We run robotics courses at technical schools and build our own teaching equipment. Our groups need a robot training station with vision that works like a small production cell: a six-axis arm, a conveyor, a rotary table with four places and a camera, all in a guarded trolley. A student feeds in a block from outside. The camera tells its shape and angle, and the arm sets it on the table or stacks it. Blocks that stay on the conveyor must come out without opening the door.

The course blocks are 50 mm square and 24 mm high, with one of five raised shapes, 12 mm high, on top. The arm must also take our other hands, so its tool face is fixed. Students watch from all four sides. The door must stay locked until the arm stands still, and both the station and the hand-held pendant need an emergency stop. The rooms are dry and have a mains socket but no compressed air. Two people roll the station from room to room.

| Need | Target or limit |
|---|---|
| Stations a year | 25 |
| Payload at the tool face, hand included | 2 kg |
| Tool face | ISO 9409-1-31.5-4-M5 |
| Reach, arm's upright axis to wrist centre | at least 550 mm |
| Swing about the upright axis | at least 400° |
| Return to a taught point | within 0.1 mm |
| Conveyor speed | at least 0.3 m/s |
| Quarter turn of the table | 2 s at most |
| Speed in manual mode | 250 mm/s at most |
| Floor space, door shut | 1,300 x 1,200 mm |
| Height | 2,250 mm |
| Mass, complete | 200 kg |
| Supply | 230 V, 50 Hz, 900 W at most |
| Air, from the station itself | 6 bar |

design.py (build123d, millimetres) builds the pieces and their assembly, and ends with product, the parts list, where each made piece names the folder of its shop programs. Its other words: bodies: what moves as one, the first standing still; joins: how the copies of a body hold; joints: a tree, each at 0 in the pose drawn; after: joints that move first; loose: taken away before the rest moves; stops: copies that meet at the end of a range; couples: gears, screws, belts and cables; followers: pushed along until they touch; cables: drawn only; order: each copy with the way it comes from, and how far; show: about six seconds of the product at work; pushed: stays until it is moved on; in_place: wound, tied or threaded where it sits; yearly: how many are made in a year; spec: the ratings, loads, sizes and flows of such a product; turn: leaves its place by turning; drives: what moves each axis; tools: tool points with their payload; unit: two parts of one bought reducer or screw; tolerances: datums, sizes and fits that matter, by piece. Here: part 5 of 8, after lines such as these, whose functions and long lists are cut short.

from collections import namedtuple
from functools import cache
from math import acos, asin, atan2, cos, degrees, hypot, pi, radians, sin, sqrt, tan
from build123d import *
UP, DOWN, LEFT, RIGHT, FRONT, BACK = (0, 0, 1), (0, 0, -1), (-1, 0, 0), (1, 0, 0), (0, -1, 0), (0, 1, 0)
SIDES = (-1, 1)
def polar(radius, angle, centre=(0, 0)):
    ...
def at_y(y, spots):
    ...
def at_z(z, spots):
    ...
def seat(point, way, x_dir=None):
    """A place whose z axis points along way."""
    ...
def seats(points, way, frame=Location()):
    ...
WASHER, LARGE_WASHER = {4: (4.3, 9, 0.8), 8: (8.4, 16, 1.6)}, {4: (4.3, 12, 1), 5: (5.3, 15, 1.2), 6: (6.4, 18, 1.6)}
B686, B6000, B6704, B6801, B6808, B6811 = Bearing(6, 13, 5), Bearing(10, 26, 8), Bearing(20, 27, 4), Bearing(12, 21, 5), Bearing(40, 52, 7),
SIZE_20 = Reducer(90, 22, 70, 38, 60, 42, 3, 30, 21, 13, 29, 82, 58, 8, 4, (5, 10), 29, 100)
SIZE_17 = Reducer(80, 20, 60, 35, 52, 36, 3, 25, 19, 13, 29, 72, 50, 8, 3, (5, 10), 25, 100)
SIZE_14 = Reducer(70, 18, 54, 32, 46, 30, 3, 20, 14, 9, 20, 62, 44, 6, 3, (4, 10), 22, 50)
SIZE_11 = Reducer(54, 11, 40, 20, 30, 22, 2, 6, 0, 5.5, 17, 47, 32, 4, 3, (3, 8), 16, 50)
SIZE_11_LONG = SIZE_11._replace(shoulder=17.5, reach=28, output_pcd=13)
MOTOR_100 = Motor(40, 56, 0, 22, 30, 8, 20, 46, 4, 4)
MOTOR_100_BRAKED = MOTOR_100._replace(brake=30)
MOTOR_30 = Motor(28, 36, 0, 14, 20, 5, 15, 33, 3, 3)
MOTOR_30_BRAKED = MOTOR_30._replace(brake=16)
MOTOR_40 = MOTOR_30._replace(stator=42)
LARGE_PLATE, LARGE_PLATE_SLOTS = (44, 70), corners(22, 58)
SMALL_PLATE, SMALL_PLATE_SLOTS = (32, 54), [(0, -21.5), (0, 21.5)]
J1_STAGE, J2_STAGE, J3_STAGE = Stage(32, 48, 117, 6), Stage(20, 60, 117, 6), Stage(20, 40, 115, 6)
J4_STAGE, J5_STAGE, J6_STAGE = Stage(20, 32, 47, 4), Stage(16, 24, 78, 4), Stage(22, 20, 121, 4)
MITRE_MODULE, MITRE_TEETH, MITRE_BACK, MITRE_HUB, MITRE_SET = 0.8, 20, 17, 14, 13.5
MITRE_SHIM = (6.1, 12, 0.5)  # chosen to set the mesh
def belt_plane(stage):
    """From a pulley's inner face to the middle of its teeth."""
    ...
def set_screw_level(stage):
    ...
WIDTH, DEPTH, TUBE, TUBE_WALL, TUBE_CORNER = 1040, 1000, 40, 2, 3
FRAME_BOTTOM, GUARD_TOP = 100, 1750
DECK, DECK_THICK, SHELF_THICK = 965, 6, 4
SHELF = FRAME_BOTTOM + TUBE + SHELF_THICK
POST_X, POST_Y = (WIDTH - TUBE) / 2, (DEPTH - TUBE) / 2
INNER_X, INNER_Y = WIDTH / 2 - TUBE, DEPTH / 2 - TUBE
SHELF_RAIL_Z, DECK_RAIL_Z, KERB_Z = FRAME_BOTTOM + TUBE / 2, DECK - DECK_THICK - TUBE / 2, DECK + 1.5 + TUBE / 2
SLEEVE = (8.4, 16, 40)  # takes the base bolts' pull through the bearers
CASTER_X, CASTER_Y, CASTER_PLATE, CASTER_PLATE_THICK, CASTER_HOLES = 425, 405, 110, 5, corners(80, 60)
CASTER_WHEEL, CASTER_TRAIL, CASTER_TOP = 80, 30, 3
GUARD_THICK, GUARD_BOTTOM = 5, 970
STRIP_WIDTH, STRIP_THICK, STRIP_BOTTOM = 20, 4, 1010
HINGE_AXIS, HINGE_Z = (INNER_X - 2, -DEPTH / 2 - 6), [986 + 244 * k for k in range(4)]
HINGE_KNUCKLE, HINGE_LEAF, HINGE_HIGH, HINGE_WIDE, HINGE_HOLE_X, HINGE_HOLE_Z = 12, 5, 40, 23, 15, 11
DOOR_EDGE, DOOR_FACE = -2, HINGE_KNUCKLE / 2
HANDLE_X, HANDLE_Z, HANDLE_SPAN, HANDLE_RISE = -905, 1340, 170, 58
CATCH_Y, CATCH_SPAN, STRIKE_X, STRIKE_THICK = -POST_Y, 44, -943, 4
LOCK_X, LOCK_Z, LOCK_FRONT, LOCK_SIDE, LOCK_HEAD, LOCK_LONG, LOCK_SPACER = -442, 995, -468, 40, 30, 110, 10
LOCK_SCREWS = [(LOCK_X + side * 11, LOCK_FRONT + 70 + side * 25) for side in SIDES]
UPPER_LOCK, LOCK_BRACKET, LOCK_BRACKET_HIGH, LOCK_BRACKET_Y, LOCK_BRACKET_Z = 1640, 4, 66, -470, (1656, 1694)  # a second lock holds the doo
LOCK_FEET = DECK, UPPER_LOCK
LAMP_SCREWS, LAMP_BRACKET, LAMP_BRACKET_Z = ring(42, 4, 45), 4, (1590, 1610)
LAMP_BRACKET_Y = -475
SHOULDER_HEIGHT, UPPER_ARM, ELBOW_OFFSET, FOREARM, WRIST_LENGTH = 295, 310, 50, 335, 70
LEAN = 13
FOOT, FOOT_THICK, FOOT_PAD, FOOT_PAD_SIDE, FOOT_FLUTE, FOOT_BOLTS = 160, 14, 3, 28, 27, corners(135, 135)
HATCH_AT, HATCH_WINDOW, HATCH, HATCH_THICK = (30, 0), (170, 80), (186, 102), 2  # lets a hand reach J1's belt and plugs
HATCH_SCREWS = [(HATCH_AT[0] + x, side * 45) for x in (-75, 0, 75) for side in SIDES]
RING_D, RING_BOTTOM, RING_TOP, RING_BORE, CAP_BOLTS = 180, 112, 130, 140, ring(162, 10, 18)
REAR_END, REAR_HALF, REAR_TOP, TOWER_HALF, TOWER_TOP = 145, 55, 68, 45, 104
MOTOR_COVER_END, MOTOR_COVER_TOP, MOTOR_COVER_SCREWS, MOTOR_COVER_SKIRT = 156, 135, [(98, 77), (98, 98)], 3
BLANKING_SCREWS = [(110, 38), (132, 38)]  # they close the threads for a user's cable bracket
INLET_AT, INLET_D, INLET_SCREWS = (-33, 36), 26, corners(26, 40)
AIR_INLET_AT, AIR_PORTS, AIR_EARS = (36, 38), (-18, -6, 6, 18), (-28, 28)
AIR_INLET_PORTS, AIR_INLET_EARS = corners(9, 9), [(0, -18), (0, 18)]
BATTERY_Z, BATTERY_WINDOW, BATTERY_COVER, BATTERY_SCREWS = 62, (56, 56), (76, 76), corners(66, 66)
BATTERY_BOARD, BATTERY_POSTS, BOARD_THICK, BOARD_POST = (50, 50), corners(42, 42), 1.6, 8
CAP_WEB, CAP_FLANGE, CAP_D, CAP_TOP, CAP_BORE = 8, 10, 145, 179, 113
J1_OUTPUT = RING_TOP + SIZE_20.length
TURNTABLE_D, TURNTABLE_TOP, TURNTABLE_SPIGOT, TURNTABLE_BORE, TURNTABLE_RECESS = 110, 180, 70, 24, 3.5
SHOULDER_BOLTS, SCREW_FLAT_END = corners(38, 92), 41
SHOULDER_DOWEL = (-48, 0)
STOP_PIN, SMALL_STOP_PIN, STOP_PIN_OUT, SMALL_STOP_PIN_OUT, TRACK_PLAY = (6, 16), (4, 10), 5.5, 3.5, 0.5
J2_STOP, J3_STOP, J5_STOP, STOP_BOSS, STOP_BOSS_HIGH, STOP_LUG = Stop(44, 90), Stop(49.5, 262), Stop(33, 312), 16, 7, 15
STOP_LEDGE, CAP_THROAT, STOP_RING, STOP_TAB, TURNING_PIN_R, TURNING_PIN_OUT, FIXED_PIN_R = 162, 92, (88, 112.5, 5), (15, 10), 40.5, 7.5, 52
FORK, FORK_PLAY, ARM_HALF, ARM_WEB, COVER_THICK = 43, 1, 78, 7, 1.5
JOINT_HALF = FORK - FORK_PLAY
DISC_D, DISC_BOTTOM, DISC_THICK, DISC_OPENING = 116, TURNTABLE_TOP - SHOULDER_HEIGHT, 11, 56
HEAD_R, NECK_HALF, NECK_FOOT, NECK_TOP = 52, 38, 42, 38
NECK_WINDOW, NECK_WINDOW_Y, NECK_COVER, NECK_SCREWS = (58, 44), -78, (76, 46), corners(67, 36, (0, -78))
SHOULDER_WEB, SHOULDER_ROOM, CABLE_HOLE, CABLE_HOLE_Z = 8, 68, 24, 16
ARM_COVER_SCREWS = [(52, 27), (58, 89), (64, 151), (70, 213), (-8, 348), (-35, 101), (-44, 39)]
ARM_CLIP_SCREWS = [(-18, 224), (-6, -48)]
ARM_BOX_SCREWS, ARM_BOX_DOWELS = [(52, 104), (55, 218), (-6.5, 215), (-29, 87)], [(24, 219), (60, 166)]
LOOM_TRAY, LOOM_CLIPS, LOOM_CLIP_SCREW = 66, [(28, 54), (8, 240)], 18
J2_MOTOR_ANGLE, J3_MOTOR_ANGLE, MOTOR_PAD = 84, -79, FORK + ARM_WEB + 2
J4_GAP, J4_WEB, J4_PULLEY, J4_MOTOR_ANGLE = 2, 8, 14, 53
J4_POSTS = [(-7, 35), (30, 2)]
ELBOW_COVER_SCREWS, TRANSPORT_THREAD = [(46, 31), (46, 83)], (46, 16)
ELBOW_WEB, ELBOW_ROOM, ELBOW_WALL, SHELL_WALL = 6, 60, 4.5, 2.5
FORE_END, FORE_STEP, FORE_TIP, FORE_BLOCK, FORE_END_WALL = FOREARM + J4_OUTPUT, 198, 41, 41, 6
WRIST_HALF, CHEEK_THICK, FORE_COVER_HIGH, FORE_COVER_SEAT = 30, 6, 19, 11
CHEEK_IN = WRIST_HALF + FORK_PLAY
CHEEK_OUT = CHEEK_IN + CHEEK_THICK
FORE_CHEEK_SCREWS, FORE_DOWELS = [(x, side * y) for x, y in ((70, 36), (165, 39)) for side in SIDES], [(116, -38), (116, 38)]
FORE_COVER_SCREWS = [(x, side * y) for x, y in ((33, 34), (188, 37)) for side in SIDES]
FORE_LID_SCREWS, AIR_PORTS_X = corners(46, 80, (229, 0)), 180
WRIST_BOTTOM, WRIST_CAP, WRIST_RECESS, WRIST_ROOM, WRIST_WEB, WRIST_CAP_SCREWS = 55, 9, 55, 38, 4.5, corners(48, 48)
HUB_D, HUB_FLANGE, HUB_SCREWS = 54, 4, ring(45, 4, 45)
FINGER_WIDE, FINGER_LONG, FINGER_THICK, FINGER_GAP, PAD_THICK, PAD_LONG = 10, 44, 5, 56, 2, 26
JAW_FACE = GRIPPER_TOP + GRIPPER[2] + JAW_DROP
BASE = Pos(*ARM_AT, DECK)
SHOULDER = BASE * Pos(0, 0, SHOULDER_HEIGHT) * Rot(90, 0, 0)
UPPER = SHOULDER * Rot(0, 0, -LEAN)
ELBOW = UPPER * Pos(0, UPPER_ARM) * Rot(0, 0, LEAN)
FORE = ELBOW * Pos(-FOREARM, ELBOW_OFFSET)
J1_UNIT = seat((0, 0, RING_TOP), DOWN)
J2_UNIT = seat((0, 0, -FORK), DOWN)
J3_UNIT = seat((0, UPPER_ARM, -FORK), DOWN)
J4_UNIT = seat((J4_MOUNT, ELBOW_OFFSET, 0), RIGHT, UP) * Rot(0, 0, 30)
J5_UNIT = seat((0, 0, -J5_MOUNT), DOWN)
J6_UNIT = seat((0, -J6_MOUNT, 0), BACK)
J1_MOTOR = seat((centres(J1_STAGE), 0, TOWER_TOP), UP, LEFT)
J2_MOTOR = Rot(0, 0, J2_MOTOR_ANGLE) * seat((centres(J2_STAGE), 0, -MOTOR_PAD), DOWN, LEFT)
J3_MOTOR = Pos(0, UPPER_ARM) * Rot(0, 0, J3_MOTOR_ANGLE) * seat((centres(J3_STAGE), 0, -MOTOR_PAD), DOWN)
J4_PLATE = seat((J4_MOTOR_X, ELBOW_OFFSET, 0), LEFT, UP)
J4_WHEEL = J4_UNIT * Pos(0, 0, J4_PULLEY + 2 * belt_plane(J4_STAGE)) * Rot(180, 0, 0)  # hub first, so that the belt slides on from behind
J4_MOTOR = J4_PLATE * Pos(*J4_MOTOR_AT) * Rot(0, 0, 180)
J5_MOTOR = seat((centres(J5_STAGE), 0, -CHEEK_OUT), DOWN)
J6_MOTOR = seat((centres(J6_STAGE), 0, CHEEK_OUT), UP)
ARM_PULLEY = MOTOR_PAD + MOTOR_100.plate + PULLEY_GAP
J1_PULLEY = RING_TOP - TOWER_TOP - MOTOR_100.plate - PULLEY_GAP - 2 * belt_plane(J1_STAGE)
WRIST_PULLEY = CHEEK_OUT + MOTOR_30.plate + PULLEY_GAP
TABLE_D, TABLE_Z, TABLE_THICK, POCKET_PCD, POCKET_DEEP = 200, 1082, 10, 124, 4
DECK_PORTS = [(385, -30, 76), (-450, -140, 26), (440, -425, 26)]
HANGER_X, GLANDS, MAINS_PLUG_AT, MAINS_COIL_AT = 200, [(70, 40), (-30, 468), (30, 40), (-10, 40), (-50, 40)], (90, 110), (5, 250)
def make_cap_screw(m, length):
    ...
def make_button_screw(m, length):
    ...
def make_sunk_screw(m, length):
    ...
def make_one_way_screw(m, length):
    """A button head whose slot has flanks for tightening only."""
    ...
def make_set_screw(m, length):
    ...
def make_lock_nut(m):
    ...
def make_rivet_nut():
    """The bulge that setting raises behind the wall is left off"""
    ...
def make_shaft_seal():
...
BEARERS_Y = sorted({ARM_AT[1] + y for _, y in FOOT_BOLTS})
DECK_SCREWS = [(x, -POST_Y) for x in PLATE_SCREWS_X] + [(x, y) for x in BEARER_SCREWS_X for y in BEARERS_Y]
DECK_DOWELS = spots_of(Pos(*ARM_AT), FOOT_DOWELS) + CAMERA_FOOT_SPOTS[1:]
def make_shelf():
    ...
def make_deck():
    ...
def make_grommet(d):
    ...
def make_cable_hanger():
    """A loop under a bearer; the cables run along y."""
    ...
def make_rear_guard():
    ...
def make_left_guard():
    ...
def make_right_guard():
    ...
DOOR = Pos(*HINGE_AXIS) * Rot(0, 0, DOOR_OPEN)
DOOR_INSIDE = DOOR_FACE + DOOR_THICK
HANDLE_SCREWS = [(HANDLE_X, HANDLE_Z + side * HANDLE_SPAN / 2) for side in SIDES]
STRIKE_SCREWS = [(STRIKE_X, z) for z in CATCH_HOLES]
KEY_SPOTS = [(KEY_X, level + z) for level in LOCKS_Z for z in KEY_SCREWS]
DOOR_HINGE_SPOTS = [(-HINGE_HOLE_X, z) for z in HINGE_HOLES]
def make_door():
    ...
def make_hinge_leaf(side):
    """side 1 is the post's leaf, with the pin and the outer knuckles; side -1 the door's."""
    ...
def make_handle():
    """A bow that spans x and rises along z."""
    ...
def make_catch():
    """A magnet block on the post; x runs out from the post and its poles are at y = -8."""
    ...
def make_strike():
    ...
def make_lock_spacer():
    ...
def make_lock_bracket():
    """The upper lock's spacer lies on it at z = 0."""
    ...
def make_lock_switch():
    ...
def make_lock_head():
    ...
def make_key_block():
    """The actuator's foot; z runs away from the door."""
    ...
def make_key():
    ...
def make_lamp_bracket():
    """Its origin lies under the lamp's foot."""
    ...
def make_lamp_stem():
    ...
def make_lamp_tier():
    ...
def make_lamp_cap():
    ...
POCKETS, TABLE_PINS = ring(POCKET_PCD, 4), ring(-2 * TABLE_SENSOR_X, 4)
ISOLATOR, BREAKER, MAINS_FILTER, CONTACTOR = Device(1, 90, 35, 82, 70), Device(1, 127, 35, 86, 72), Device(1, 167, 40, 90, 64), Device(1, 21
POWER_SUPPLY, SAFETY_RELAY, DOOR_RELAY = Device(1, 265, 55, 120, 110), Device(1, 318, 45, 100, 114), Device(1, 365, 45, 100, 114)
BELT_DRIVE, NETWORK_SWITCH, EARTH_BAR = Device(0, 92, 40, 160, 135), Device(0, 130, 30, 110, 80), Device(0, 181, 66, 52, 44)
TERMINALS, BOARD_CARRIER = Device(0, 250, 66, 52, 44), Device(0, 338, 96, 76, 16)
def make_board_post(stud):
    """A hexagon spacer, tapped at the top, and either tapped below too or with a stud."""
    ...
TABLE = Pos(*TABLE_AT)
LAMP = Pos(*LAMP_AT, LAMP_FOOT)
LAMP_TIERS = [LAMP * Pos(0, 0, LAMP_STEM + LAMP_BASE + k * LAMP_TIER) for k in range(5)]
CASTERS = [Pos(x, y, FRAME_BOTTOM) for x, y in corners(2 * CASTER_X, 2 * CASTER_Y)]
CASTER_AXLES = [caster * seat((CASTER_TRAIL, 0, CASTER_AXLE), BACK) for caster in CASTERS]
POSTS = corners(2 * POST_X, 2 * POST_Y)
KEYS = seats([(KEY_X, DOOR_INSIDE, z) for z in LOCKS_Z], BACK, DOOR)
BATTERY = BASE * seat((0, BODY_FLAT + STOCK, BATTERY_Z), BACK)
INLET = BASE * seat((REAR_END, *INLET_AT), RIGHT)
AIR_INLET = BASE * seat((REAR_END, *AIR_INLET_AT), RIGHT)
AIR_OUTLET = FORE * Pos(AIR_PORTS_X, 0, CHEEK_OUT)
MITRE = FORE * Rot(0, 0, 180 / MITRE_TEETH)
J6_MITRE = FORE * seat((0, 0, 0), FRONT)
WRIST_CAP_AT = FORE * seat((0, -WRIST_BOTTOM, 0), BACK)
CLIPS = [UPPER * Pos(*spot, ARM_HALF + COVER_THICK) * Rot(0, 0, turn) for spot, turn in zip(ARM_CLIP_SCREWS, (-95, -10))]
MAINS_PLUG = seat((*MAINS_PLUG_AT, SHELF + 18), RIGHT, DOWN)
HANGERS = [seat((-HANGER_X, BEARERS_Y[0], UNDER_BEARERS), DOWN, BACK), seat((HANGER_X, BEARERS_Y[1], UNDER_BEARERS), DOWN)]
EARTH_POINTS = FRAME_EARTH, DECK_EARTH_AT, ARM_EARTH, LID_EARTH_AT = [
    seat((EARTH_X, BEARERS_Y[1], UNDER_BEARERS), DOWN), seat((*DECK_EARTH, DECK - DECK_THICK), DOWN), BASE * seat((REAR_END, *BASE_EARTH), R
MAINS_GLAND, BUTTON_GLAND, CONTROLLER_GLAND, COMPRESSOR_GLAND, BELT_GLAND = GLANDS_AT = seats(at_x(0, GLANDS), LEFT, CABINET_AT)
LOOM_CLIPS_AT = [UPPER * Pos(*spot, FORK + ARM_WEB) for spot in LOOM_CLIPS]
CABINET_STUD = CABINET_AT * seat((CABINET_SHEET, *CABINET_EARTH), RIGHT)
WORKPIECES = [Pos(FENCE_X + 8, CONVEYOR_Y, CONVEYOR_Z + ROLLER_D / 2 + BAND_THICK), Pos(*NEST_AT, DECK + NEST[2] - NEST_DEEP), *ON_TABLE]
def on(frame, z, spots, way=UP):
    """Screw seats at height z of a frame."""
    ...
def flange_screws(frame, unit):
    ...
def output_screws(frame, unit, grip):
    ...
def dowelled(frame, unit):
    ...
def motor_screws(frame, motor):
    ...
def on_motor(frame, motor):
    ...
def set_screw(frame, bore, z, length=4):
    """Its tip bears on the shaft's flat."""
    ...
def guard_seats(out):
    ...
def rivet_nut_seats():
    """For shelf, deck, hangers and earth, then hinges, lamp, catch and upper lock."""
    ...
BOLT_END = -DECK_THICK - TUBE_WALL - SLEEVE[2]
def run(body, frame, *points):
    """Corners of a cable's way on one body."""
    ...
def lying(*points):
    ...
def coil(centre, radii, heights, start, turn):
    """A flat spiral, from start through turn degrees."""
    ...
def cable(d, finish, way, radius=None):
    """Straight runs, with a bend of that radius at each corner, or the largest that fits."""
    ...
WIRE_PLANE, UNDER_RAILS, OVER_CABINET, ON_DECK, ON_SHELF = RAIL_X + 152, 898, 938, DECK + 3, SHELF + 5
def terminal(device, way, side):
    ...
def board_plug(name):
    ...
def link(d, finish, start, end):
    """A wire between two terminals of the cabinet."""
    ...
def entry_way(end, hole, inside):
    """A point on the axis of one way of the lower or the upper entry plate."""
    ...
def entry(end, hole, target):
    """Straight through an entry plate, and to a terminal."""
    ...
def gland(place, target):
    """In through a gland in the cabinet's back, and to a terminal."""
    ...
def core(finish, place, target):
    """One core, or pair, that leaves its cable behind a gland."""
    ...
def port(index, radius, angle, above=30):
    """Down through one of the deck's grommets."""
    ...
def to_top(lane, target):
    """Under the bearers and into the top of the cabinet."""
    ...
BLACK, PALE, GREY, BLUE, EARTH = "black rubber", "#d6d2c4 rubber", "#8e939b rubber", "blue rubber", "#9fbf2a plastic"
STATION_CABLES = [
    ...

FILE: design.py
    cable(8, BLACK, run("frame", MAINS_PLUG, (0, 0, 62), (0, 0, 115)) + lying((190, 200, 152)) + coil(MAINS_COIL_AT, (115, 80), (ON_SHELF, ON_SHELF), 45, 1260)
          + lying((10, 170, 170), (120, 230, 190), (225, 305, 205), (255, 300, 320)) + gland(MAINS_GLAND, terminal(ISOLATOR, 0, -1)), 90),
    # earth of the frame, the deck and the arm
    cable(4, EARTH, run("frame", FRAME_EARTH, (0, -6, 2.2), (0, -110, 2.2)) + entry(1, 8, terminal(EARTH_BAR, -3, 1))),
    cable(4, EARTH, run("frame", DECK_EARTH_AT, (6, 0, 2.2), (40, 0, 8)) + entry(1, 9, terminal(EARTH_BAR, -2, 1))),
    cable(4, EARTH, run("frame", ARM_EARTH, (0, -6, 1), (0, -6, 40)) + lying((290, -5, ON_DECK), (330, -15, 995)) + port(0, 25, 165) + to_top(7, terminal(EARTH_BAR, -1, 1))),
]
CABINET_WIRES = [
    # 230 V
    link(6, BLACK, terminal(ISOLATOR, 0, 1), terminal(BREAKER, 0, 1)),
    link(6, BLACK, terminal(BREAKER, 0, -1), terminal(MAINS_FILTER, 0, -1)),
    link(6, BLACK, terminal(MAINS_FILTER, 0, 1), terminal(TERMINALS, -3, 1)),
    link(6, BLACK, terminal(TERMINALS, -2, 1), terminal(POWER_SUPPLY, -1, -1)),
    link(6, BLACK, terminal(TERMINALS, -1, 1), terminal(BELT_DRIVE, 0, 1)),
    # 24 V and Ethernet
    link(4, BLUE, terminal(POWER_SUPPLY, 1, 1), terminal(TERMINALS, 0, 1)),
    link(4, BLUE, terminal(TERMINALS, 0, -1), board_plug("supply")),
    link(4, BLUE, terminal(TERMINALS, 1, 1), terminal(SAFETY_RELAY, -2, 1)),
    link(4, BLUE, terminal(TERMINALS, 1, -1), terminal(NETWORK_SWITCH, -1, 1)),
    link(4, BLUE, terminal(TERMINALS, 2, 1), terminal(DOOR_RELAY, -2, 1)),
    link(4, GREY, terminal(CONTACTOR, 2, -1), board_plug("table")),
    link(4, GREY, terminal(NETWORK_SWITCH, 1, 1), terminal(BELT_DRIVE, -2, 1)),
    # the two relays' contacts in series, on to the contactor's coil and the belt drive's safe torque off; the contactor's mirror contact
    link(4, BLUE, terminal(SAFETY_RELAY, 1, -1), terminal(DOOR_RELAY, -2, -1)),
    link(4, BLUE, terminal(DOOR_RELAY, -1, -1), terminal(CONTACTOR, 1, -1)),
    link(4, BLUE, terminal(DOOR_RELAY, 0, -1), terminal(BELT_DRIVE, 2, 1)),
    link(4, BLUE, terminal(CONTACTOR, -1, -1), terminal(SAFETY_RELAY, -2, -1)),
    # cores of the controller's safety cable: the pendant's stop, the door and its lock, the mode
    *[link(3, BLUE, entry_way(0, 8, 8), end) for end in (terminal(SAFETY_RELAY, -1, 1), terminal(DOOR_RELAY, 1, -1), terminal(TERMINALS, 3, -1))],
    # cores of the button box's cable: cycle button and lamp, door button, mode selector
    *[core(BLUE, BUTTON_GLAND, end) for end in (board_plug("buttons"), terminal(DOOR_RELAY, 1, 1), terminal(TERMINALS, 3, 1))],
    # earth, one wire to a clamp; the lid's is long enough to set the lid aside
    *[link(3, EARTH, terminal(device, way, -1), terminal(EARTH_BAR, k, 1)) for k, (device, way) in enumerate(((MAINS_FILTER, 2), (POWER_SUPPLY, -2), (BELT_DRIVE, 2)))],
    *[core(EARTH, place, terminal(EARTH_BAR, k, -1)) for k, place in enumerate((COMPRESSOR_GLAND, CONTROLLER_GLAND, MAINS_GLAND))],
    link(4, EARTH, terminal(EARTH_BAR, 3, -1), (CABINET_STUD * Pos(0, 6.8, 1)).position),
    cable(4, EARTH, run("frame", LID_EARTH_AT, (0, 6, 1), (0, 6, 30), (-70, 6, 50), (-70, 30, 100), (40, 30, 100)) + lying((WIRE_PLANE - 60, *tuple(terminal(EARTH_BAR, -1, -1))[1:]), terminal(EARTH_BAR, -1, -1))),
]


# ================================================================ the work

FINGERTIP = WRIST_LENGTH + JAW_FACE + FINGER_LONG


def hand_over(place, above, yaw):
    """Joint angles that hold the hand upright, its fingertips so far above a place."""
    x, y, z = place.position - SHOULDER.position + Vector(0, 0, above + FINGERTIP)
    out, forearm, kink = hypot(x, y), hypot(FOREARM, ELBOW_OFFSET), degrees(atan2(ELBOW_OFFSET, FOREARM))
    span = hypot(out, z)
    j1 = degrees(atan2(-y, -x))
    j2 = LEAN + degrees(atan2(out, z) - acos((UPPER_ARM ** 2 + span ** 2 - forearm ** 2) / (2 * UPPER_ARM * span)))
    j3 = degrees(acos((span ** 2 - UPPER_ARM ** 2 - forearm ** 2) / (2 * UPPER_ARM * forearm))) + kink - 90 - LEAN
    return {name: round(angle, 2) for name, angle in zip(("J1", "J2", "J3", "J4", "J5", "J6"), (j1, j2, j3, 0, -j2 - j3, j1 - yaw))}


TABLE_INDEX, SWING_ANGLE, CARRY_LIFT, GRIP_HEIGHT = -90, 90, 80, 10
FREE_POCKET = TABLE * Rot(0, 0, TABLE_INDEX) * Pos(*POCKETS[2], TABLE_Z + TABLE_THICK - POCKET_DEEP)
CARRY = FREE_POCKET.position - WORKPIECES[0].position
SET_DOWN = CARRY.Z
SWING = Pos(WORKPIECES[0].position + Vector(CARRY.X - CARRY.Y, CARRY.X + CARRY.Y) / 2)  # a quarter turn about it leads from the belt to the pocket


def carried(turn, lift, seconds):
    place = SWING * Rot(0, 0, turn) * SWING.inverse() * WORKPIECES[0]
    return {"move": {**hand_over(place, lift + GRIP_HEIGHT, turn - SWING_ANGLE), "workpiece.turn": turn, "workpiece.slide": lift}, "seconds": seconds, "steady": True}


if __name__ == "__main__":
    assembly = Compound(children=[
        # Trolley
        Pos(*POSTS[0], POST_MIDDLE) * make_catch_post(),  # Catch post-1
        Pos(*POSTS[2], POST_MIDDLE) * make_hinge_post(),  # Hinge post-1
        *[Pos(*spot, POST_MIDDLE) * make_rear_post() for spot in POSTS[1::2]],  # Rear post
        *[seat((side * POST_X, 0, z), BACK, LEFT) * make_side_rail() for side in SIDES for z in (SHELF_RAIL_Z, DECK_RAIL_Z, KERB_Z)],  # Side rail
        *[at * make_plate_rail() for at in seats([(0, -POST_Y, SHELF_RAIL_Z), (0, POST_Y, SHELF_RAIL_Z), (0, -POST_Y, DECK_RAIL_Z)], RIGHT)],  # Plate rail
        *[at * make_cross_rail() for at in seats([(0, 0, SHELF_RAIL_Z), (0, POST_Y, DECK_RAIL_Z), (0, POST_Y, KERB_Z)], RIGHT)],  # Cross rail
        *[at * make_arm_bearer() for at in seats([(0, y, DECK_RAIL_Z) for y in BEARERS_Y], RIGHT)],  # Arm bearer
        *[seat((a * WIDTH / 2, b * (INNER_Y - STRIP_WIDTH / 2), STRIP_BOTTOM), (-a, 0, 0), UP) * make_guard_strip() for a in SIDES for b in SIDES],  # Guard strip
        *[seat((a * (INNER_X - STRIP_WIDTH / 2), DEPTH / 2, STRIP_BOTTOM), FRONT, UP) * make_guard_strip() for a in SIDES],  # Guard strip
        *[at * make_caster_plate() for at in CASTERS],  # Caster plate
        *[Pos(*spot, GUARD_TOP) * make_post_cap() for spot in POSTS],  # Post cap
        *[at * make_rivet_nut() for at in rivet_nut_seats()],  # Rivet nut
        *[at * make_caster_top() for at in CASTERS],  # Caster top
        CASTERS[0] * make_caster_fork(),  # Caster fork-1
        CASTER_AXLES[0] * make_caster_wheel(),  # Caster wheel-1
        CASTER_AXLES[0] * make_caster_tyre(),  # Caster tyre-1
        CASTERS[1] * make_caster_fork(),  # Caster fork-2
        CASTER_AXLES[1] * make_caster_wheel(),  # Caster wheel-2
        CASTER_AXLES[1] * make_caster_tyre(),  # Caster tyre-2
        CASTERS[2] * make_caster_fork(),  # Caster fork-3
        CASTER_AXLES[2] * make_caster_wheel(),  # Caster wheel-3
        CASTER_AXLES[2] * make_caster_tyre(),  # Caster tyre-3
        CASTERS[3] * make_caster_fork(),  # Caster fork-4
        CASTER_AXLES[3] * make_caster_wheel(),  # Caster wheel-4
        CASTER_AXLES[3] * make_caster_tyre(),  # Caster tyre-4
        *[at * make_cap_screw(8, 20) for caster in CASTERS for at in on(caster, -CASTER_TOP, CASTER_HOLES, DOWN)],  # Caster screw
        *[at * make_lock_nut(8) for caster in CASTERS for at in on(caster, CASTER_PLATE_THICK, CASTER_HOLES)],  # Caster nut
        Pos(0, 0, SHELF - SHELF_THICK) * make_shelf(),  # Shelf-1
        *[at * make_sunk_screw(4, 16) for at in seats(at_z(SHELF, SHELF_SCREWS), UP)],  # Shelf screw
        Pos(0, 0, DECK - DECK_THICK) * make_deck(),  # Deck-1
        *[at * make_sunk_screw(4, 16) for at in seats(at_z(DECK, DECK_SCREWS), UP)],  # Deck screw
        Pos(*DECK_PORTS[0][:2], DECK - DECK_THICK) * make_grommet(DECK_PORTS[0][2]),  # Large grommet-1
        *[Pos(x, y, DECK - DECK_THICK) * make_grommet(DECK_PORTS[1][2]) for x, y, _ in DECK_PORTS[1:]],  # Small grommet
        *[at * make_cable_hanger() for at in HANGERS],  # Cable hanger
        *[hanger * Pos(0, 0, 3) * make_button_screw(4, 12) for hanger in HANGERS],  # Hanger screw
        # Guard and door
        seat((-WIDTH / 2 - GUARD_THICK, 0, 0), RIGHT) * make_left_guard(),  # Left guard-1
        seat((WIDTH / 2, 0, 0), RIGHT) * make_right_guard(),  # Right guard-1
        seat((0, DEPTH / 2 + GUARD_THICK, 0), FRONT) * make_rear_guard(),  # Rear guard-1
        *[at * make_ring(*LARGE_WASHER[4]) for at in guard_seats(GUARD_THICK)],  # Guard washer
        *[at * make_button_screw(4, 10) for at in guard_seats(GUARD_THICK + LARGE_WASHER[4][2])],  # Guard screw
        DOOR * seat((0, DOOR_INSIDE, 0), FRONT) * make_door(),  # Door-1
        *[Pos(*HINGE_AXIS, z) * make_hinge_leaf(1) for z in HINGE_Z],  # Hinge post leaf
        *[DOOR * Pos(0, 0, z) * make_hinge_leaf(-1) for z in HINGE_Z],  # Hinge door leaf
        *[at * make_sunk_screw(4, 16) for at in seats(at_y(DOOR_FACE - HINGE_LEAF, [(HINGE_HOLE_X, z) for z in HINGE_HOLES]), FRONT, Pos(*HINGE_AXIS))],  # Hinge post screw
        *[at * make_sunk_screw(4, 20) for at in seats(at_y(DOOR_FACE - HINGE_LEAF, DOOR_HINGE_SPOTS), FRONT, DOOR)],  # Hinge door screw
        *[at * make_ring(*WASHER[4]) for at in seats(at_y(DOOR_INSIDE, DOOR_HINGE_SPOTS), BACK, DOOR)],  # Hinge washer
        *[at * make_lock_nut(4) for at in seats(at_y(DOOR_INSIDE + WASHER[4][2], DOOR_HINGE_SPOTS), BACK, DOOR)],  # Hinge nut
        DOOR * seat((HANDLE_X, DOOR_FACE, HANDLE_Z), FRONT, UP) * make_handle(),  # Handle-1
        *[at * make_ring(*LARGE_WASHER[6]) for at in seats(at_y(DOOR_INSIDE, HANDLE_SCREWS), BACK, DOOR)],  # Handle washer
        *[at * make_button_screw(6, 20) for at in seats(at_y(DOOR_INSIDE + LARGE_WASHER[6][2], HANDLE_SCREWS), BACK, DOOR)],  # Handle screw
        DOOR * seat((STRIKE_X, DOOR_INSIDE, HANDLE_Z), BACK) * make_strike(),  # Strike-1
        *[at * make_button_screw(4, 12) for at in seats(at_y(DOOR_FACE, STRIKE_SCREWS), FRONT, DOOR)],  # Strike screw
        Pos(-INNER_X, CATCH_Y, HANDLE_Z) * make_catch(),  # Catch-1
        *[at * make_button_screw(4, 12) for at in seats([(3 - INNER_X, CATCH_Y, z) for z in CATCH_HOLES], RIGHT)],  # Catch screw
        Pos(0, 0, UPPER_LOCK) * make_lock_bracket(),  # Lock bracket-1
        *[at * make_button_screw(4, 16) for at in seats([(LOCK_BRACKET - INNER_X, LOCK_BRACKET_Y, z) for z in LOCK_BRACKET_Z], RIGHT)],  # Lock bracket screw
        *[Pos(0, 0, z) * make_lock_spacer() for z in LOCK_FEET],  # Interlock spacer
        *[Pos(0, 0, z + LOCK_SPACER) * make_lock_switch() for z in LOCK_FEET],  # Interlock switch
        *[Pos(0, 0, z + LOCK_SPACER) * make_lock_head() for z in LOCK_FEET],  # Interlock head
        *[at * make_cap_screw(4, 50) for z in LOCK_FEET for at in seats(at_z(z + LOCK_SPACER + LOCK_SIDE - 6, LOCK_SCREWS), UP)],  # Interlock screw
        *[at * make_key_block() for at in KEYS],  # Key foot
        *[at * make_key() for at in KEYS],  # Key
        *[at * make_one_way_screw(4, 16) for at in seats(at_y(DOOR_FACE, KEY_SPOTS), FRONT, DOOR)],  # Key screw
        LAMP * make_lamp_bracket(),  # Lamp bracket-1
        *[at * make_button_screw(4, 16) for at in seats([(INNER_X - LAMP_BRACKET, LAMP_BRACKET_Y, z) for z in LAMP_BRACKET_Z], LEFT)],  # Lamp bracket screw
        LAMP * make_lamp_stem(),  # Lamp stem-1
        LAMP_TIERS[0] * make_lamp_tier(),  # Red lamp-1
        LAMP_TIERS[1] * make_lamp_tier(),  # Green lamp-1
        LAMP_TIERS[2] * make_lamp_tier(),  # Yellow lamp-1
        LAMP_TIERS[3] * make_lamp_tier(),  # Blue lamp-1
        LAMP_TIERS[4] * make_lamp_cap(),  # Lamp cap-1
        *[at * make_button_screw(4, 10) for at in on(LAMP, 5, LAMP_SCREWS)],  # Lamp screw
        # Arm: base and J1
        BASE * make_base(),  # Base-1
        *[Pos(*spot, DECK - 5) * make_dowel(5, 10) for spot in DECK_DOWELS],  # Deck dowel
        BASE * Pos(0, 0, FOOT_PAD - HATCH_THICK) * make_base_hatch(),  # Base hatch-1
        *[at * make_sunk_screw(3, 8) for at in on(BASE, FOOT_PAD - HATCH_THICK, HATCH_SCREWS, DOWN)],  # Hatch screw
        *[at * make_button_screw(3, 6) for at in seats(at_y(-REAR_HALF, BLANKING_SCREWS), FRONT, BASE)],  # Blanking screw
        *[at * make_cap_screw(8, 75) for at in on(BASE, FOOT_THICK - 1, FOOT_BOLTS)],  # Base bolt
        *[at * make_ring(*SLEEVE) for at in on(BASE, -DECK_THICK - TUBE_WALL, FOOT_BOLTS, DOWN)],  # Base sleeve
        *[at * make_ring(*WASHER[8]) for at in on(BASE, BOLT_END, FOOT_BOLTS, DOWN)],  # Base washer
        *[at * make_lock_nut(8) for at in on(BASE, BOLT_END - WASHER[8][2], FOOT_BOLTS, DOWN)],  # Base nut
        BASE * make_base_cap(),  # Base cap-1
        *[at * make_cap_screw(5, 14) for at in on(BASE, RING_TOP + CAP_FLANGE - 4, CAP_BOLTS)],  # Base cap screw
        BASE * Pos(FIXED_PIN_R, 0, STOP_LEDGE + STOP_RING[2] - STOP_PIN[1]) * make_dowel(*STOP_PIN),  # Stop pin-1
        BASE * Pos(0, 0, STOP_LEDGE) * make_stop_ring(),  # Stop ring-1
        BASE * J1_UNIT * make_flexspline(SIZE_20),  # Size 20 flexspline-1
        BASE * J1_UNIT * make_output_bearing(SIZE_20),  # Size 20 output bearing-1
        BASE * J1_UNIT * make_output_seal(SIZE_20),  # Size 20 output seal-1
        BASE * J1_UNIT * make_circular_spline(SIZE_20),  # Size 20 circular spline-1
        BASE * J1_UNIT * make_wave_generator(SIZE_20),  # Size 20 wave generator-1
        dowelled(BASE * J1_UNIT, SIZE_20),  # Output dowel 5-1
        *[at * make_cap_screw(4, 30) for at in flange_screws(BASE * J1_UNIT, SIZE_20)],  # Size 20 flange screw
        BASE * J1_MOTOR * make_motor_stator(MOTOR_100),  # J1 motor stator-1
        BASE * J1_MOTOR * make_motor_rotor(MOTOR_100),  # J1 motor rotor-1
        BASE * J1_MOTOR * make_motor_encoder(MOTOR_100),  # J1 motor encoder-1
        BASE * J1_MOTOR * make_large_motor_plate(),  # Large motor plate-1
        *[at * make_sunk_screw(4, 10) for at in motor_screws(BASE * J1_MOTOR, MOTOR_100)],  # Large motor screw
        *[at * make_cap_screw(4, 12) for at in on(BASE * J1_MOTOR, MOTOR_100.plate, LARGE_PLATE_SLOTS)],  # Large plate screw
        on_motor(BASE * J1_MOTOR, MOTOR_100) * make_pulley(J1_STAGE.motor, MOTOR_100.shaft, J1_STAGE.width, flanged=True),  # Pulley 32 x 8-1
        set_screw(on_motor(BASE * J1_MOTOR, MOTOR_100), MOTOR_100.shaft, set_screw_level(J1_STAGE)) * make_set_screw(3, 4),  # Set screw-1
        BASE * J1_UNIT * Pos(0, 0, SIZE_20.shoulder) * make_pulley(J1_STAGE.driven, SIZE_20.shaft, J1_STAGE.width),  # Pulley 48 x 30-1
        set_screw(BASE * J1_UNIT * Pos(0, 0, SIZE_20.shoulder), SIZE_20.shaft, set_screw_level(J1_STAGE)) * make_set_screw(3, 4),  # Set screw-2
        BASE * Pos(0, 0, RING_TOP - J1_PULLEY - belt_plane(J1_STAGE)) * make_belt(J1_STAGE),  # J1 belt-1
        BASE * make_j1_motor_cover(),  # J1 motor cover-1
        *[at * make_button_screw(3, 8) for side in SIDES for at in seats(at_y(side * (TOWER_HALF + 3), MOTOR_COVER_SCREWS), (0, side, 0), BASE)],  # Cover screw
        BATTERY * make_battery_cover(),  # Battery cover-1

        *[at * make_button_screw(3, 8) for at in on(BATTERY, COVER_THICK, BATTERY_SCREWS)],  # Cover screw
        *[at * make_board_post(False) for at in on(BATTERY, 0, BATTERY_POSTS, DOWN)],  # Battery board spacer
        BATTERY * seat((0, 0, -BOARD_POST), DOWN) * make_battery_board(),  # Battery board-1
        *[at * make_button_screw(3, 5) for at in on(BATTERY, COVER_THICK, BATTERY_POSTS)],  # Board screw
        *[at * make_button_screw(3, 5) for at in on(BATTERY, -BOARD_POST - BOARD_THICK, BATTERY_POSTS, DOWN)],  # Board screw
        INLET * make_machine_socket(),  # Machine socket-1
        *[at * make_button_screw(3, 10) for at in on(INLET, 4, INLET_SCREWS)],  # Socket screw
        INLET * make_machine_plug(),  # Machine plug-1
        AIR_INLET * make_air_inlet(),  # Air inlet-1
        *[at * make_button_screw(3, 10) for at in on(AIR_INLET, 4, AIR_INLET_EARS)],  # Socket screw
        # Arm: shoulder
        BASE * make_turntable(),  # Turntable-1
        BASE * Pos(TURNING_PIN_R, 0, J1_OUTPUT - TURNING_PIN_OUT) * make_dowel(*STOP_PIN),  # Stop pin-2
        *[at * make_cap_screw(4, 18) for at in output_screws(BASE * J1_UNIT, SIZE_20, 10)],  # J1 output screw
        BASE * Pos(*SHOULDER_DOWEL, TURNTABLE_TOP - 6) * make_dowel(5, 10),  # Dowel 5-1
        SHOULDER * make_shoulder(),  # Shoulder-1
        *[at * make_cap_screw(5, 18) for at in on(BASE, TURNTABLE_TOP + DISC_THICK - 3, SHOULDER_BOLTS)],  # Shoulder screw
        *[SHOULDER * Pos(0, 0, z) * make_neck_cover() for z in (NECK_HALF, -NECK_HALF - COVER_THICK)],  # Neck cover
        *[at * make_button_screw(3, 6) for side in SIDES for at in on(SHOULDER, side * (NECK_HALF + COVER_THICK), NECK_SCREWS, (0, 0, side))],  # Short cover screw
        # Arm: upper arm with the drives of J2 and J3
        UPPER * make_upper_arm(),  # Upper arm-1
        UPPER * J2_UNIT * make_flexspline(SIZE_20),  # Size 20 flexspline-2
        UPPER * J2_UNIT * make_output_bearing(SIZE_20),  # Size 20 output bearing-2
        UPPER * J2_UNIT * make_output_seal(SIZE_20),  # Size 20 output seal-2
        SHOULDER * J2_UNIT * make_circular_spline(SIZE_20),  # Size 20 circular spline-2
        UPPER * J2_UNIT * make_wave_generator(SIZE_20),  # Size 20 wave generator-2
        dowelled(SHOULDER * J2_UNIT, SIZE_20),  # Output dowel 5-2
        *[at * make_cap_screw(4, 30) for at in flange_screws(UPPER * J2_UNIT, SIZE_20)],  # Size 20 flange screw
        *[at * make_cap_screw(4, 16) for at in output_screws(SHOULDER * J2_UNIT, SIZE_20, SHOULDER_WEB)],  # J2 output screw
        UPPER * J2_MOTOR * make_motor_stator(MOTOR_100_BRAKED),  # J2 motor stator-1
        UPPER * J2_MOTOR * make_motor_rotor(MOTOR_100_BRAKED),  # J2 motor rotor-1
        UPPER * J2_MOTOR * make_motor_brake(MOTOR_100_BRAKED),  # J2 motor brake-1
        UPPER * J2_MOTOR * make_motor_encoder(MOTOR_100_BRAKED),  # J2 motor encoder-1
        UPPER * J2_MOTOR * make_large_motor_plate(),  # Large motor plate-2
        *[at * make_sunk_screw(4, 10) for at in motor_screws(UPPER * J2_MOTOR, MOTOR_100_BRAKED)],  # Large motor screw
        *[at * make_cap_screw(4, 12) for at in on(UPPER * J2_MOTOR, MOTOR_100_BRAKED.plate, LARGE_PLATE_SLOTS)],  # Large plate screw
        on_motor(UPPER * J2_MOTOR, MOTOR_100_BRAKED) * make_pulley(J2_STAGE.motor, MOTOR_100_BRAKED.shaft, J2_STAGE.width, flanged=True),  # Pulley 20 x 8-1
        set_screw(on_motor(UPPER * J2_MOTOR, MOTOR_100_BRAKED), MOTOR_100_BRAKED.shaft, set_screw_level(J2_STAGE)) * make_set_screw(3, 4),  # Set screw-3
        UPPER * J2_UNIT * Pos(0, 0, SIZE_20.shoulder) * make_pulley(J2_STAGE.driven, SIZE_20.shaft, J2_STAGE.width),  # Pulley 60 x 30-1
        set_screw(UPPER * J2_UNIT * Pos(0, 0, SIZE_20.shoulder), SIZE_20.shaft, set_screw_level(J2_STAGE)) * make_set_screw(3, 4),  # Set screw-4
        UPPER * Rot(0, 0, J2_MOTOR_ANGLE) * Pos(0, 0, -ARM_PULLEY - belt_plane(J2_STAGE)) * make_belt(J2_STAGE),  # J2 belt-1
        UPPER * J3_UNIT * make_flexspline(SIZE_17),  # Size 17 flexspline-1
        UPPER * J3_UNIT * make_output_bearing(SIZE_17),  # Size 17 output bearing-1
        UPPER * J3_UNIT * make_output_seal(SIZE_17),  # Size 17 output seal-1
        ELBOW * J2_UNIT * make_circular_spline(SIZE_17),  # Size 17 circular spline-1
        UPPER * J3_UNIT * make_wave_generator(SIZE_17),  # Size 17 wave generator-1
        dowelled(ELBOW * J2_UNIT, SIZE_17),  # Output dowel 5-3
        *[at * make_cap_screw(3, 25) for at in flange_screws(UPPER * J3_UNIT, SIZE_17)],  # J3 flange screw
        *[at * make_cap_screw(3, 14) for at in output_screws(ELBOW * J2_UNIT, SIZE_17, ELBOW_WEB)],  # J3 output screw
        UPPER * J3_MOTOR * make_motor_stator(MOTOR_100_BRAKED),  # J3 motor stator-1
        UPPER * J3_MOTOR * make_motor_rotor(MOTOR_100_BRAKED),  # J3 motor rotor-1
        UPPER * J3_MOTOR * make_motor_brake(MOTOR_100_BRAKED),  # J3 motor brake-1
        UPPER * J3_MOTOR * make_motor_encoder(MOTOR_100_BRAKED),  # J3 motor encoder-1
        UPPER * J3_MOTOR * make_large_motor_plate(),  # Large motor plate-3
        *[at * make_sunk_screw(4, 10) for at in motor_screws(UPPER * J3_MOTOR, MOTOR_100_BRAKED)],  # Large motor screw
        *[at * make_cap_screw(4, 12) for at in on(UPPER * J3_MOTOR, MOTOR_100_BRAKED.plate, LARGE_PLATE_SLOTS)],  # Large plate screw
        on_motor(UPPER * J3_MOTOR, MOTOR_100_BRAKED) * make_pulley(J3_STAGE.motor, MOTOR_100_BRAKED.shaft, J3_STAGE.width, flanged=True),  # Pulley 20 x 8-2
        set_screw(on_motor(UPPER * J3_MOTOR, MOTOR_100_BRAKED), MOTOR_100_BRAKED.shaft, set_screw_level(J3_STAGE)) * make_set_screw(3, 4),  # Set screw-5
        UPPER * J3_UNIT * Pos(0, 0, SIZE_17.shoulder) * make_pulley(J3_STAGE.driven, SIZE_17.shaft, J3_STAGE.width),  # Pulley 40 x 25-1
        set_screw(UPPER * J3_UNIT * Pos(0, 0, SIZE_17.shoulder), SIZE_17.shaft, set_screw_level(J3_STAGE)) * make_set_screw(3, 4),  # Set screw-6
        UPPER * Pos(0, UPPER_ARM) * Rot(0, 0, J3_MOTOR_ANGLE) * Pos(0, 0, -ARM_PULLEY - belt_plane(J3_STAGE)) * make_belt(J3_STAGE),  # J3 belt-1
        SHOULDER * Pos(0, 0, FAR_SEAT) * make_bearing_ring(B6811, False),  # Fork bearing inner ring-1
        SHOULDER * Pos(0, 0, FAR_SEAT) * make_bearing_ring(B6811, True),  # Fork bearing outer ring-1
        ELBOW * Pos(0, 0, FAR_SEAT) * make_bearing_ring(B6811, False),  # Fork bearing inner ring-2
        ELBOW * Pos(0, 0, FAR_SEAT) * make_bearing_ring(B6811, True),  # Fork bearing outer ring-2
        *[UPPER * Pos(*axis) * make_trunnion() for axis in ARM_AXES],  # Trunnion
        *[at * make_cap_screw(3, 14) for at in on(UPPER, FORK + ARM_WEB - 1, ARM_TRUNNION_SCREWS)],  # Trunnion screw
        *[at * make_dowel(5, 10) for at in on(UPPER, FORK - 6, ARM_BOX_DOWELS)],  # Dowel 5
        UPPER * make_arm_cheek(),  # Upper arm cheek-1
        *[at * make_dowel(*STOP_PIN) for at in on(UPPER, FORK - STOP_PIN_OUT, ARM_STOPS)],  # Stop pin
        *[at * make_cap_screw(5, 16) for at in on(UPPER, FORK + ARM_WEB - 1, ARM_BOX_SCREWS)],  # Cheek screw
        *[at * make_loom_clip() for at in LOOM_CLIPS_AT],  # Loom clip
        *[clip * Pos(LOOM_CLIP_SCREW, 0, 2.5) * make_button_screw(4, 8) for clip in LOOM_CLIPS_AT],  # Loom clip screw
        *[UPPER * Pos(0, 0, z) * make_arm_cover() for z in (ARM_HALF, -ARM_HALF - COVER_THICK)],  # Upper arm cover
        *[at * make_button_screw(3, 8) for at in on(UPPER, ARM_HALF + COVER_THICK, ARM_COVER_SCREWS)],  # Cover screw
        *[at * make_button_screw(3, 8) for at in on(UPPER, -ARM_HALF - COVER_THICK, ARM_COVER_SCREWS + ARM_CLIP_SCREWS, DOWN)],  # Cover screw
        *[at * make_cable_clip() for at in CLIPS],  # Cable clip
        *[clip * Pos(0, 0, 2.5) * make_button_screw(3, 10) for clip in CLIPS],  # Clip screw
        # Arm: elbow with the drive of J4
        ELBOW * make_elbow(),  # Elbow-1
        ELBOW * J4_UNIT * make_flexspline(SIZE_14),  # Size 14 flexspline-1
        ELBOW * J4_UNIT * make_output_bearing(SIZE_14),  # Size 14 output bearing-1
        ELBOW * J4_UNIT * make_output_seal(SIZE_14),  # Size 14 output seal-1
        ELBOW * J4_UNIT * make_circular_spline(SIZE_14),  # Size 14 circular spline-1
        ELBOW * J4_UNIT * make_wave_generator(SIZE_14),  # Size 14 wave generator-1
        dowelled(ELBOW * J4_UNIT, SIZE_14),  # Output dowel 4-1
        *[at * make_cap_screw(3, 25) for at in flange_screws(ELBOW * J4_UNIT, SIZE_14)],  # J4 flange screw
        *[at * make_cap_screw(3, 14) for at in output_screws(ELBOW * J4_UNIT, SIZE_14, FORE_END_WALL)],  # J4 output screw
        ELBOW * J4_MOTOR * make_motor_stator(MOTOR_40),  # J4 motor stator-1
        ELBOW * J4_MOTOR * make_motor_rotor(MOTOR_40),  # J4 motor rotor-1
        ELBOW * J4_MOTOR * make_motor_encoder(MOTOR_40),  # J4 motor encoder-1
        ELBOW * J4_PLATE * make_j4_motor_plate(),  # J4 motor plate-1
        *[at * make_sunk_screw(3, 8) for at in motor_screws(ELBOW * J4_MOTOR, MOTOR_40)],  # Small motor screw
        *[at * make_cap_screw(3, 8) for at in on(ELBOW * J4_PLATE, 0, J4_POSTS, DOWN)],  # Small plate screw
        on_motor(ELBOW * J4_MOTOR, MOTOR_40) * make_pulley(J4_STAGE.motor, MOTOR_40.shaft, J4_STAGE.width, flanged=True),  # Pulley 20 x 5-1
        set_screw(on_motor(ELBOW * J4_MOTOR, MOTOR_40), MOTOR_40.shaft, set_screw_level(J4_STAGE)) * make_set_screw(3, 4),  # Set screw-7
        ELBOW * J4_WHEEL * make_pulley(J4_STAGE.driven, SIZE_14.shaft, J4_STAGE.width),  # Pulley 32 x 20-1
        set_screw(ELBOW * J4_WHEEL, SIZE_14.shaft, set_screw_level(J4_STAGE)) * make_set_screw(3, 4),  # Set screw-8
        ELBOW * on_motor(J4_PLATE, MOTOR_40) * Rot(0, 0, J4_MOTOR_ANGLE) * Pos(0, 0, belt_plane(J4_STAGE)) * make_belt(J4_STAGE),  # J4 belt-1
        ELBOW * make_elbow_cover(),  # Elbow cover-1
        *[at * make_insert() for side in SIDES for at in on(ELBOW, side * (ELBOW_INSIDE - 0.2), ELBOW_COVER_SCREWS, (0, 0, side))],  # Insert
        *[at * make_sunk_screw(3, 10) for side in SIDES for at in on(ELBOW, side * JOINT_HALF, ELBOW_COVER_SCREWS, (0, 0, side))],  # Elbow cover screw
        # Arm: forearm with the drives of J5 and J6
        FORE * make_forearm(),  # Forearm-1
        *[at * make_nose_plug() for at in seats(DRIVER_SPOTS, LEFT, FORE)],  # Nose plug
        FORE * J5_UNIT * make_flexspline(SIZE_11),  # J5 flexspline-1
        FORE * J5_UNIT * make_output_bearing(SIZE_11),  # J5 output bearing-1
        FORE * J5_UNIT * make_output_seal(SIZE_11),  # J5 output seal-1
        FORE * J5_UNIT * make_circular_spline(SIZE_11),  # J5 circular spline-1
        FORE * J5_UNIT * make_wave_generator(SIZE_11),  # J5 wave generator-1
        dowelled(FORE * J5_UNIT, SIZE_11),  # Output dowel 3-1
        *[at * make_cap_screw(3, 16) for at in flange_screws(FORE * J5_UNIT, SIZE_11)],  # Size 11 flange screw
        *[at * make_cap_screw(3, 10) for at in output_screws(FORE * J5_UNIT, SIZE_11, WRIST_WEB)],  # J5 output screw
        FORE * J5_MOTOR * make_motor_stator(MOTOR_30_BRAKED),  # J5 motor stator-1
        FORE * J5_MOTOR * make_motor_rotor(MOTOR_30_BRAKED),  # J5 motor rotor-1
        FORE * J5_MOTOR * make_motor_brake(MOTOR_30_BRAKED),  # J5 motor brake-1
        FORE * J5_MOTOR * make_motor_encoder(MOTOR_30_BRAKED),  # J5 motor encoder-1
        FORE * J5_MOTOR * make_small_motor_plate(),  # Small motor plate-1
        *[at * make_sunk_screw(3, 8) for at in motor_screws(FORE * J5_MOTOR, MOTOR_30_BRAKED)],  # Small motor screw
        *[at * make_cap_screw(3, 8) for at in on(FORE * J5_MOTOR, MOTOR_30_BRAKED.plate, SMALL_PLATE_SLOTS)],  # Small plate screw
        on_motor(FORE * J5_MOTOR, MOTOR_30_BRAKED) * make_pulley(J5_STAGE.motor, MOTOR_30_BRAKED.shaft, J5_STAGE.width, flanged=True),  # Pulley 16 x 5-1
        set_screw(on_motor(FORE * J5_MOTOR, MOTOR_30_BRAKED), MOTOR_30_BRAKED.shaft, set_screw_level(J5_STAGE)) * make_set_screw(3, 4),  # Set screw-9
        FORE * J5_UNIT * Pos(0, 0, SIZE_11.shoulder) * make_pulley(J5_STAGE.driven, SIZE_11.shaft, J5_STAGE.width),  # Pulley 24 x 6-1
        set_screw(FORE * J5_UNIT * Pos(0, 0, SIZE_11.shoulder), SIZE_11.shaft, set_screw_level(J5_STAGE)) * make_set_screw(3, 4),  # Set screw-10
        FORE * Pos(0, 0, -WRIST_PULLEY - belt_plane(J5_STAGE)) * make_belt(J5_STAGE),  # J5 belt-1
        FORE * J6_MOTOR * make_motor_stator(MOTOR_30_BRAKED),  # 30 W motor stator-1
        FORE * J6_MOTOR * make_motor_rotor(MOTOR_30_BRAKED),  # 30 W motor rotor-1
        FORE * J6_MOTOR * make_motor_brake(MOTOR_30_BRAKED),  # 30 W motor brake-1
        FORE * J6_MOTOR * make_motor_encoder(MOTOR_30_BRAKED),  # 30 W motor encoder-1
        FORE * J6_MOTOR * make_small_motor_plate(),  # Small motor plate-2
        *[at * make_sunk_screw(3, 8) for at in motor_screws(FORE * J6_MOTOR, MOTOR_30)],  # Small motor screw
        *[at * make_cap_screw(3, 8) for at in on(FORE * J6_MOTOR, MOTOR_30.plate, SMALL_PLATE_SLOTS)],  # Small plate screw
        on_motor(FORE * J6_MOTOR, MOTOR_30) * make_pulley(J6_STAGE.motor, MOTOR_30.shaft, J6_STAGE.width, flanged=True),  # Pulley 22 x 5-1
        set_screw(on_motor(FORE * J6_MOTOR, MOTOR_30), MOTOR_30.shaft, set_screw_level(J6_STAGE)) * make_set_screw(3, 4),  # Set screw-11
        MITRE * Pos(0, 0, WRIST_PULLEY) * make_pulley(J6_STAGE.driven, B686.bore, J6_STAGE.width),  # Pulley 20 x 6-1
        set_screw(MITRE * Pos(0, 0, WRIST_PULLEY), B686.bore, set_screw_level(J6_STAGE)) * make_set_screw(3, 4),  # Set screw-12
        FORE * Pos(0, 0, WRIST_PULLEY + belt_plane(J6_STAGE)) * make_belt(J6_STAGE),  # J6 belt-1
        *[at * make_dowel(4, 10) for at in on(FORE, CHEEK_IN - 5, FORE_DOWELS)],  # Dowel 4
        FORE * make_forearm_cheek(),  # Forearm cheek-1
        *[at * make_sunk_screw(4, 12) for at in on(FORE, CHEEK_OUT, FORE_CHEEK_SCREWS)],  # Forearm cheek screw
        FORE * Pos(0, 0, CHEEK_IN) * make_bearing_ring(B6704, False),  # Wrist bearing inner ring-1
        FORE * Pos(0, 0, CHEEK_IN) * make_bearing_ring(B6704, True),  # Wrist bearing outer ring-1
        AIR_OUTLET * make_air_outlet(),  # Air outlet-1
        *[at * make_button_screw(3, 8) for at in on(AIR_OUTLET, 3, [(0, y) for y in AIR_EARS])],  # Cover screw
        FORE * Pos(0, 0, CHEEK_OUT) * make_near_forearm_cover(),  # Near forearm cover-1
        FORE * seat((0, 0, -CHEEK_OUT), DOWN) * make_far_forearm_cover(),  # Far forearm cover-1
        *[at * make_cap_screw(3, 16) for side in SIDES for at in on(FORE, side * (CHEEK_OUT + FORE_COVER_SEAT), FORE_COVER_SCREWS, (0, 0, side))],  # Forearm cover screw
        FORE * Pos(0, 0, FORE_BLOCK) * make_forearm_lid(),  # Forearm lid-1
        *[at * make_button_screw(3, 6) for at in on(FORE, FORE_BLOCK + COVER_THICK, FORE_LID_SCREWS)],  # Short cover screw
        # Arm: wrist
        FORE * make_wrist_housing(),  # Wrist housing-1
        FORE * Pos(*polar(*J5_STOP), WRIST_HALF + SMALL_STOP_PIN_OUT - SMALL_STOP_PIN[1]) * make_dowel(*SMALL_STOP_PIN),  # Wrist stop pin-1
        FORE * make_wrist_hub(),  # Wrist hub-1
        *[at * make_sunk_screw(3, 10) for at in on(FORE, WRIST_HALF, HUB_SCREWS)],  # Wrist hub screw
        FORE * Pos(0, 0, MITRE_BACK) * make_bearing_ring(B686, False),  # Mitre bearing inner ring-1
        FORE * Pos(0, 0, MITRE_BACK) * make_bearing_ring(B686, True),  # Mitre bearing outer ring-1
        FORE * Pos(0, 0, HUB_END - B686.width) * make_bearing_ring(B686, False),  # Mitre bearing inner ring-2
        FORE * Pos(0, 0, HUB_END - B686.width) * make_bearing_ring(B686, True),  # Mitre bearing outer ring-2
        MITRE * make_mitre_shaft(),  # Mitre shaft-1
        MITRE * make_mitre_gear(),  # Mitre gear-1
        set_screw(MITRE, B686.bore, MITRE_SET) * make_set_screw(3, 4),  # Set screw-13
        J6_MITRE * Pos(0, 0, MITRE_BACK) * make_ring(*MITRE_SHIM),  # Mitre shim-1
        J6_MITRE * make_mitre_gear(),  # Mitre gear-2
        set_screw(J6_MITRE, SIZE_11_LONG.shaft, MITRE_SET) * make_set_screw(3, 4),  # Set screw-14
        FORE * J6_UNIT * make_flexspline(SIZE_11_LONG),  # J6 flexspline-1
        FORE * J6_UNIT * make_output_bearing(SIZE_11_LONG),  # J6 output bearing-1
        FORE * J6_UNIT * make_output_seal(SIZE_11_LONG),  # J6 output seal-1
        FORE * J6_UNIT * make_circular_spline(SIZE_11_LONG),  # J6 circular spline-1
        FORE * J6_UNIT * make_wave_generator(SIZE_11_LONG),  # J6 wave generator-1
        dowelled(FORE * J6_UNIT, SIZE_11_LONG),  # Output dowel 3-2
        *[at * make_cap_screw(3, 16) for at in flange_screws(FORE * J6_UNIT, SIZE_11_LONG)],  # Size 11 flange screw
        WRIST_CAP_AT * make_wrist_cap(),  # Wrist cap-1
        *[at * make_cap_screw(3, 12) for at in on(WRIST_CAP_AT, 3 - WRIST_CAP, WRIST_CAP_SCREWS, DOWN)],  # Wrist cap screw
        WRIST_CAP_AT * Pos(0, 0, -WRIST_CAP) * make_shaft_seal(),  # Wrist seal-1
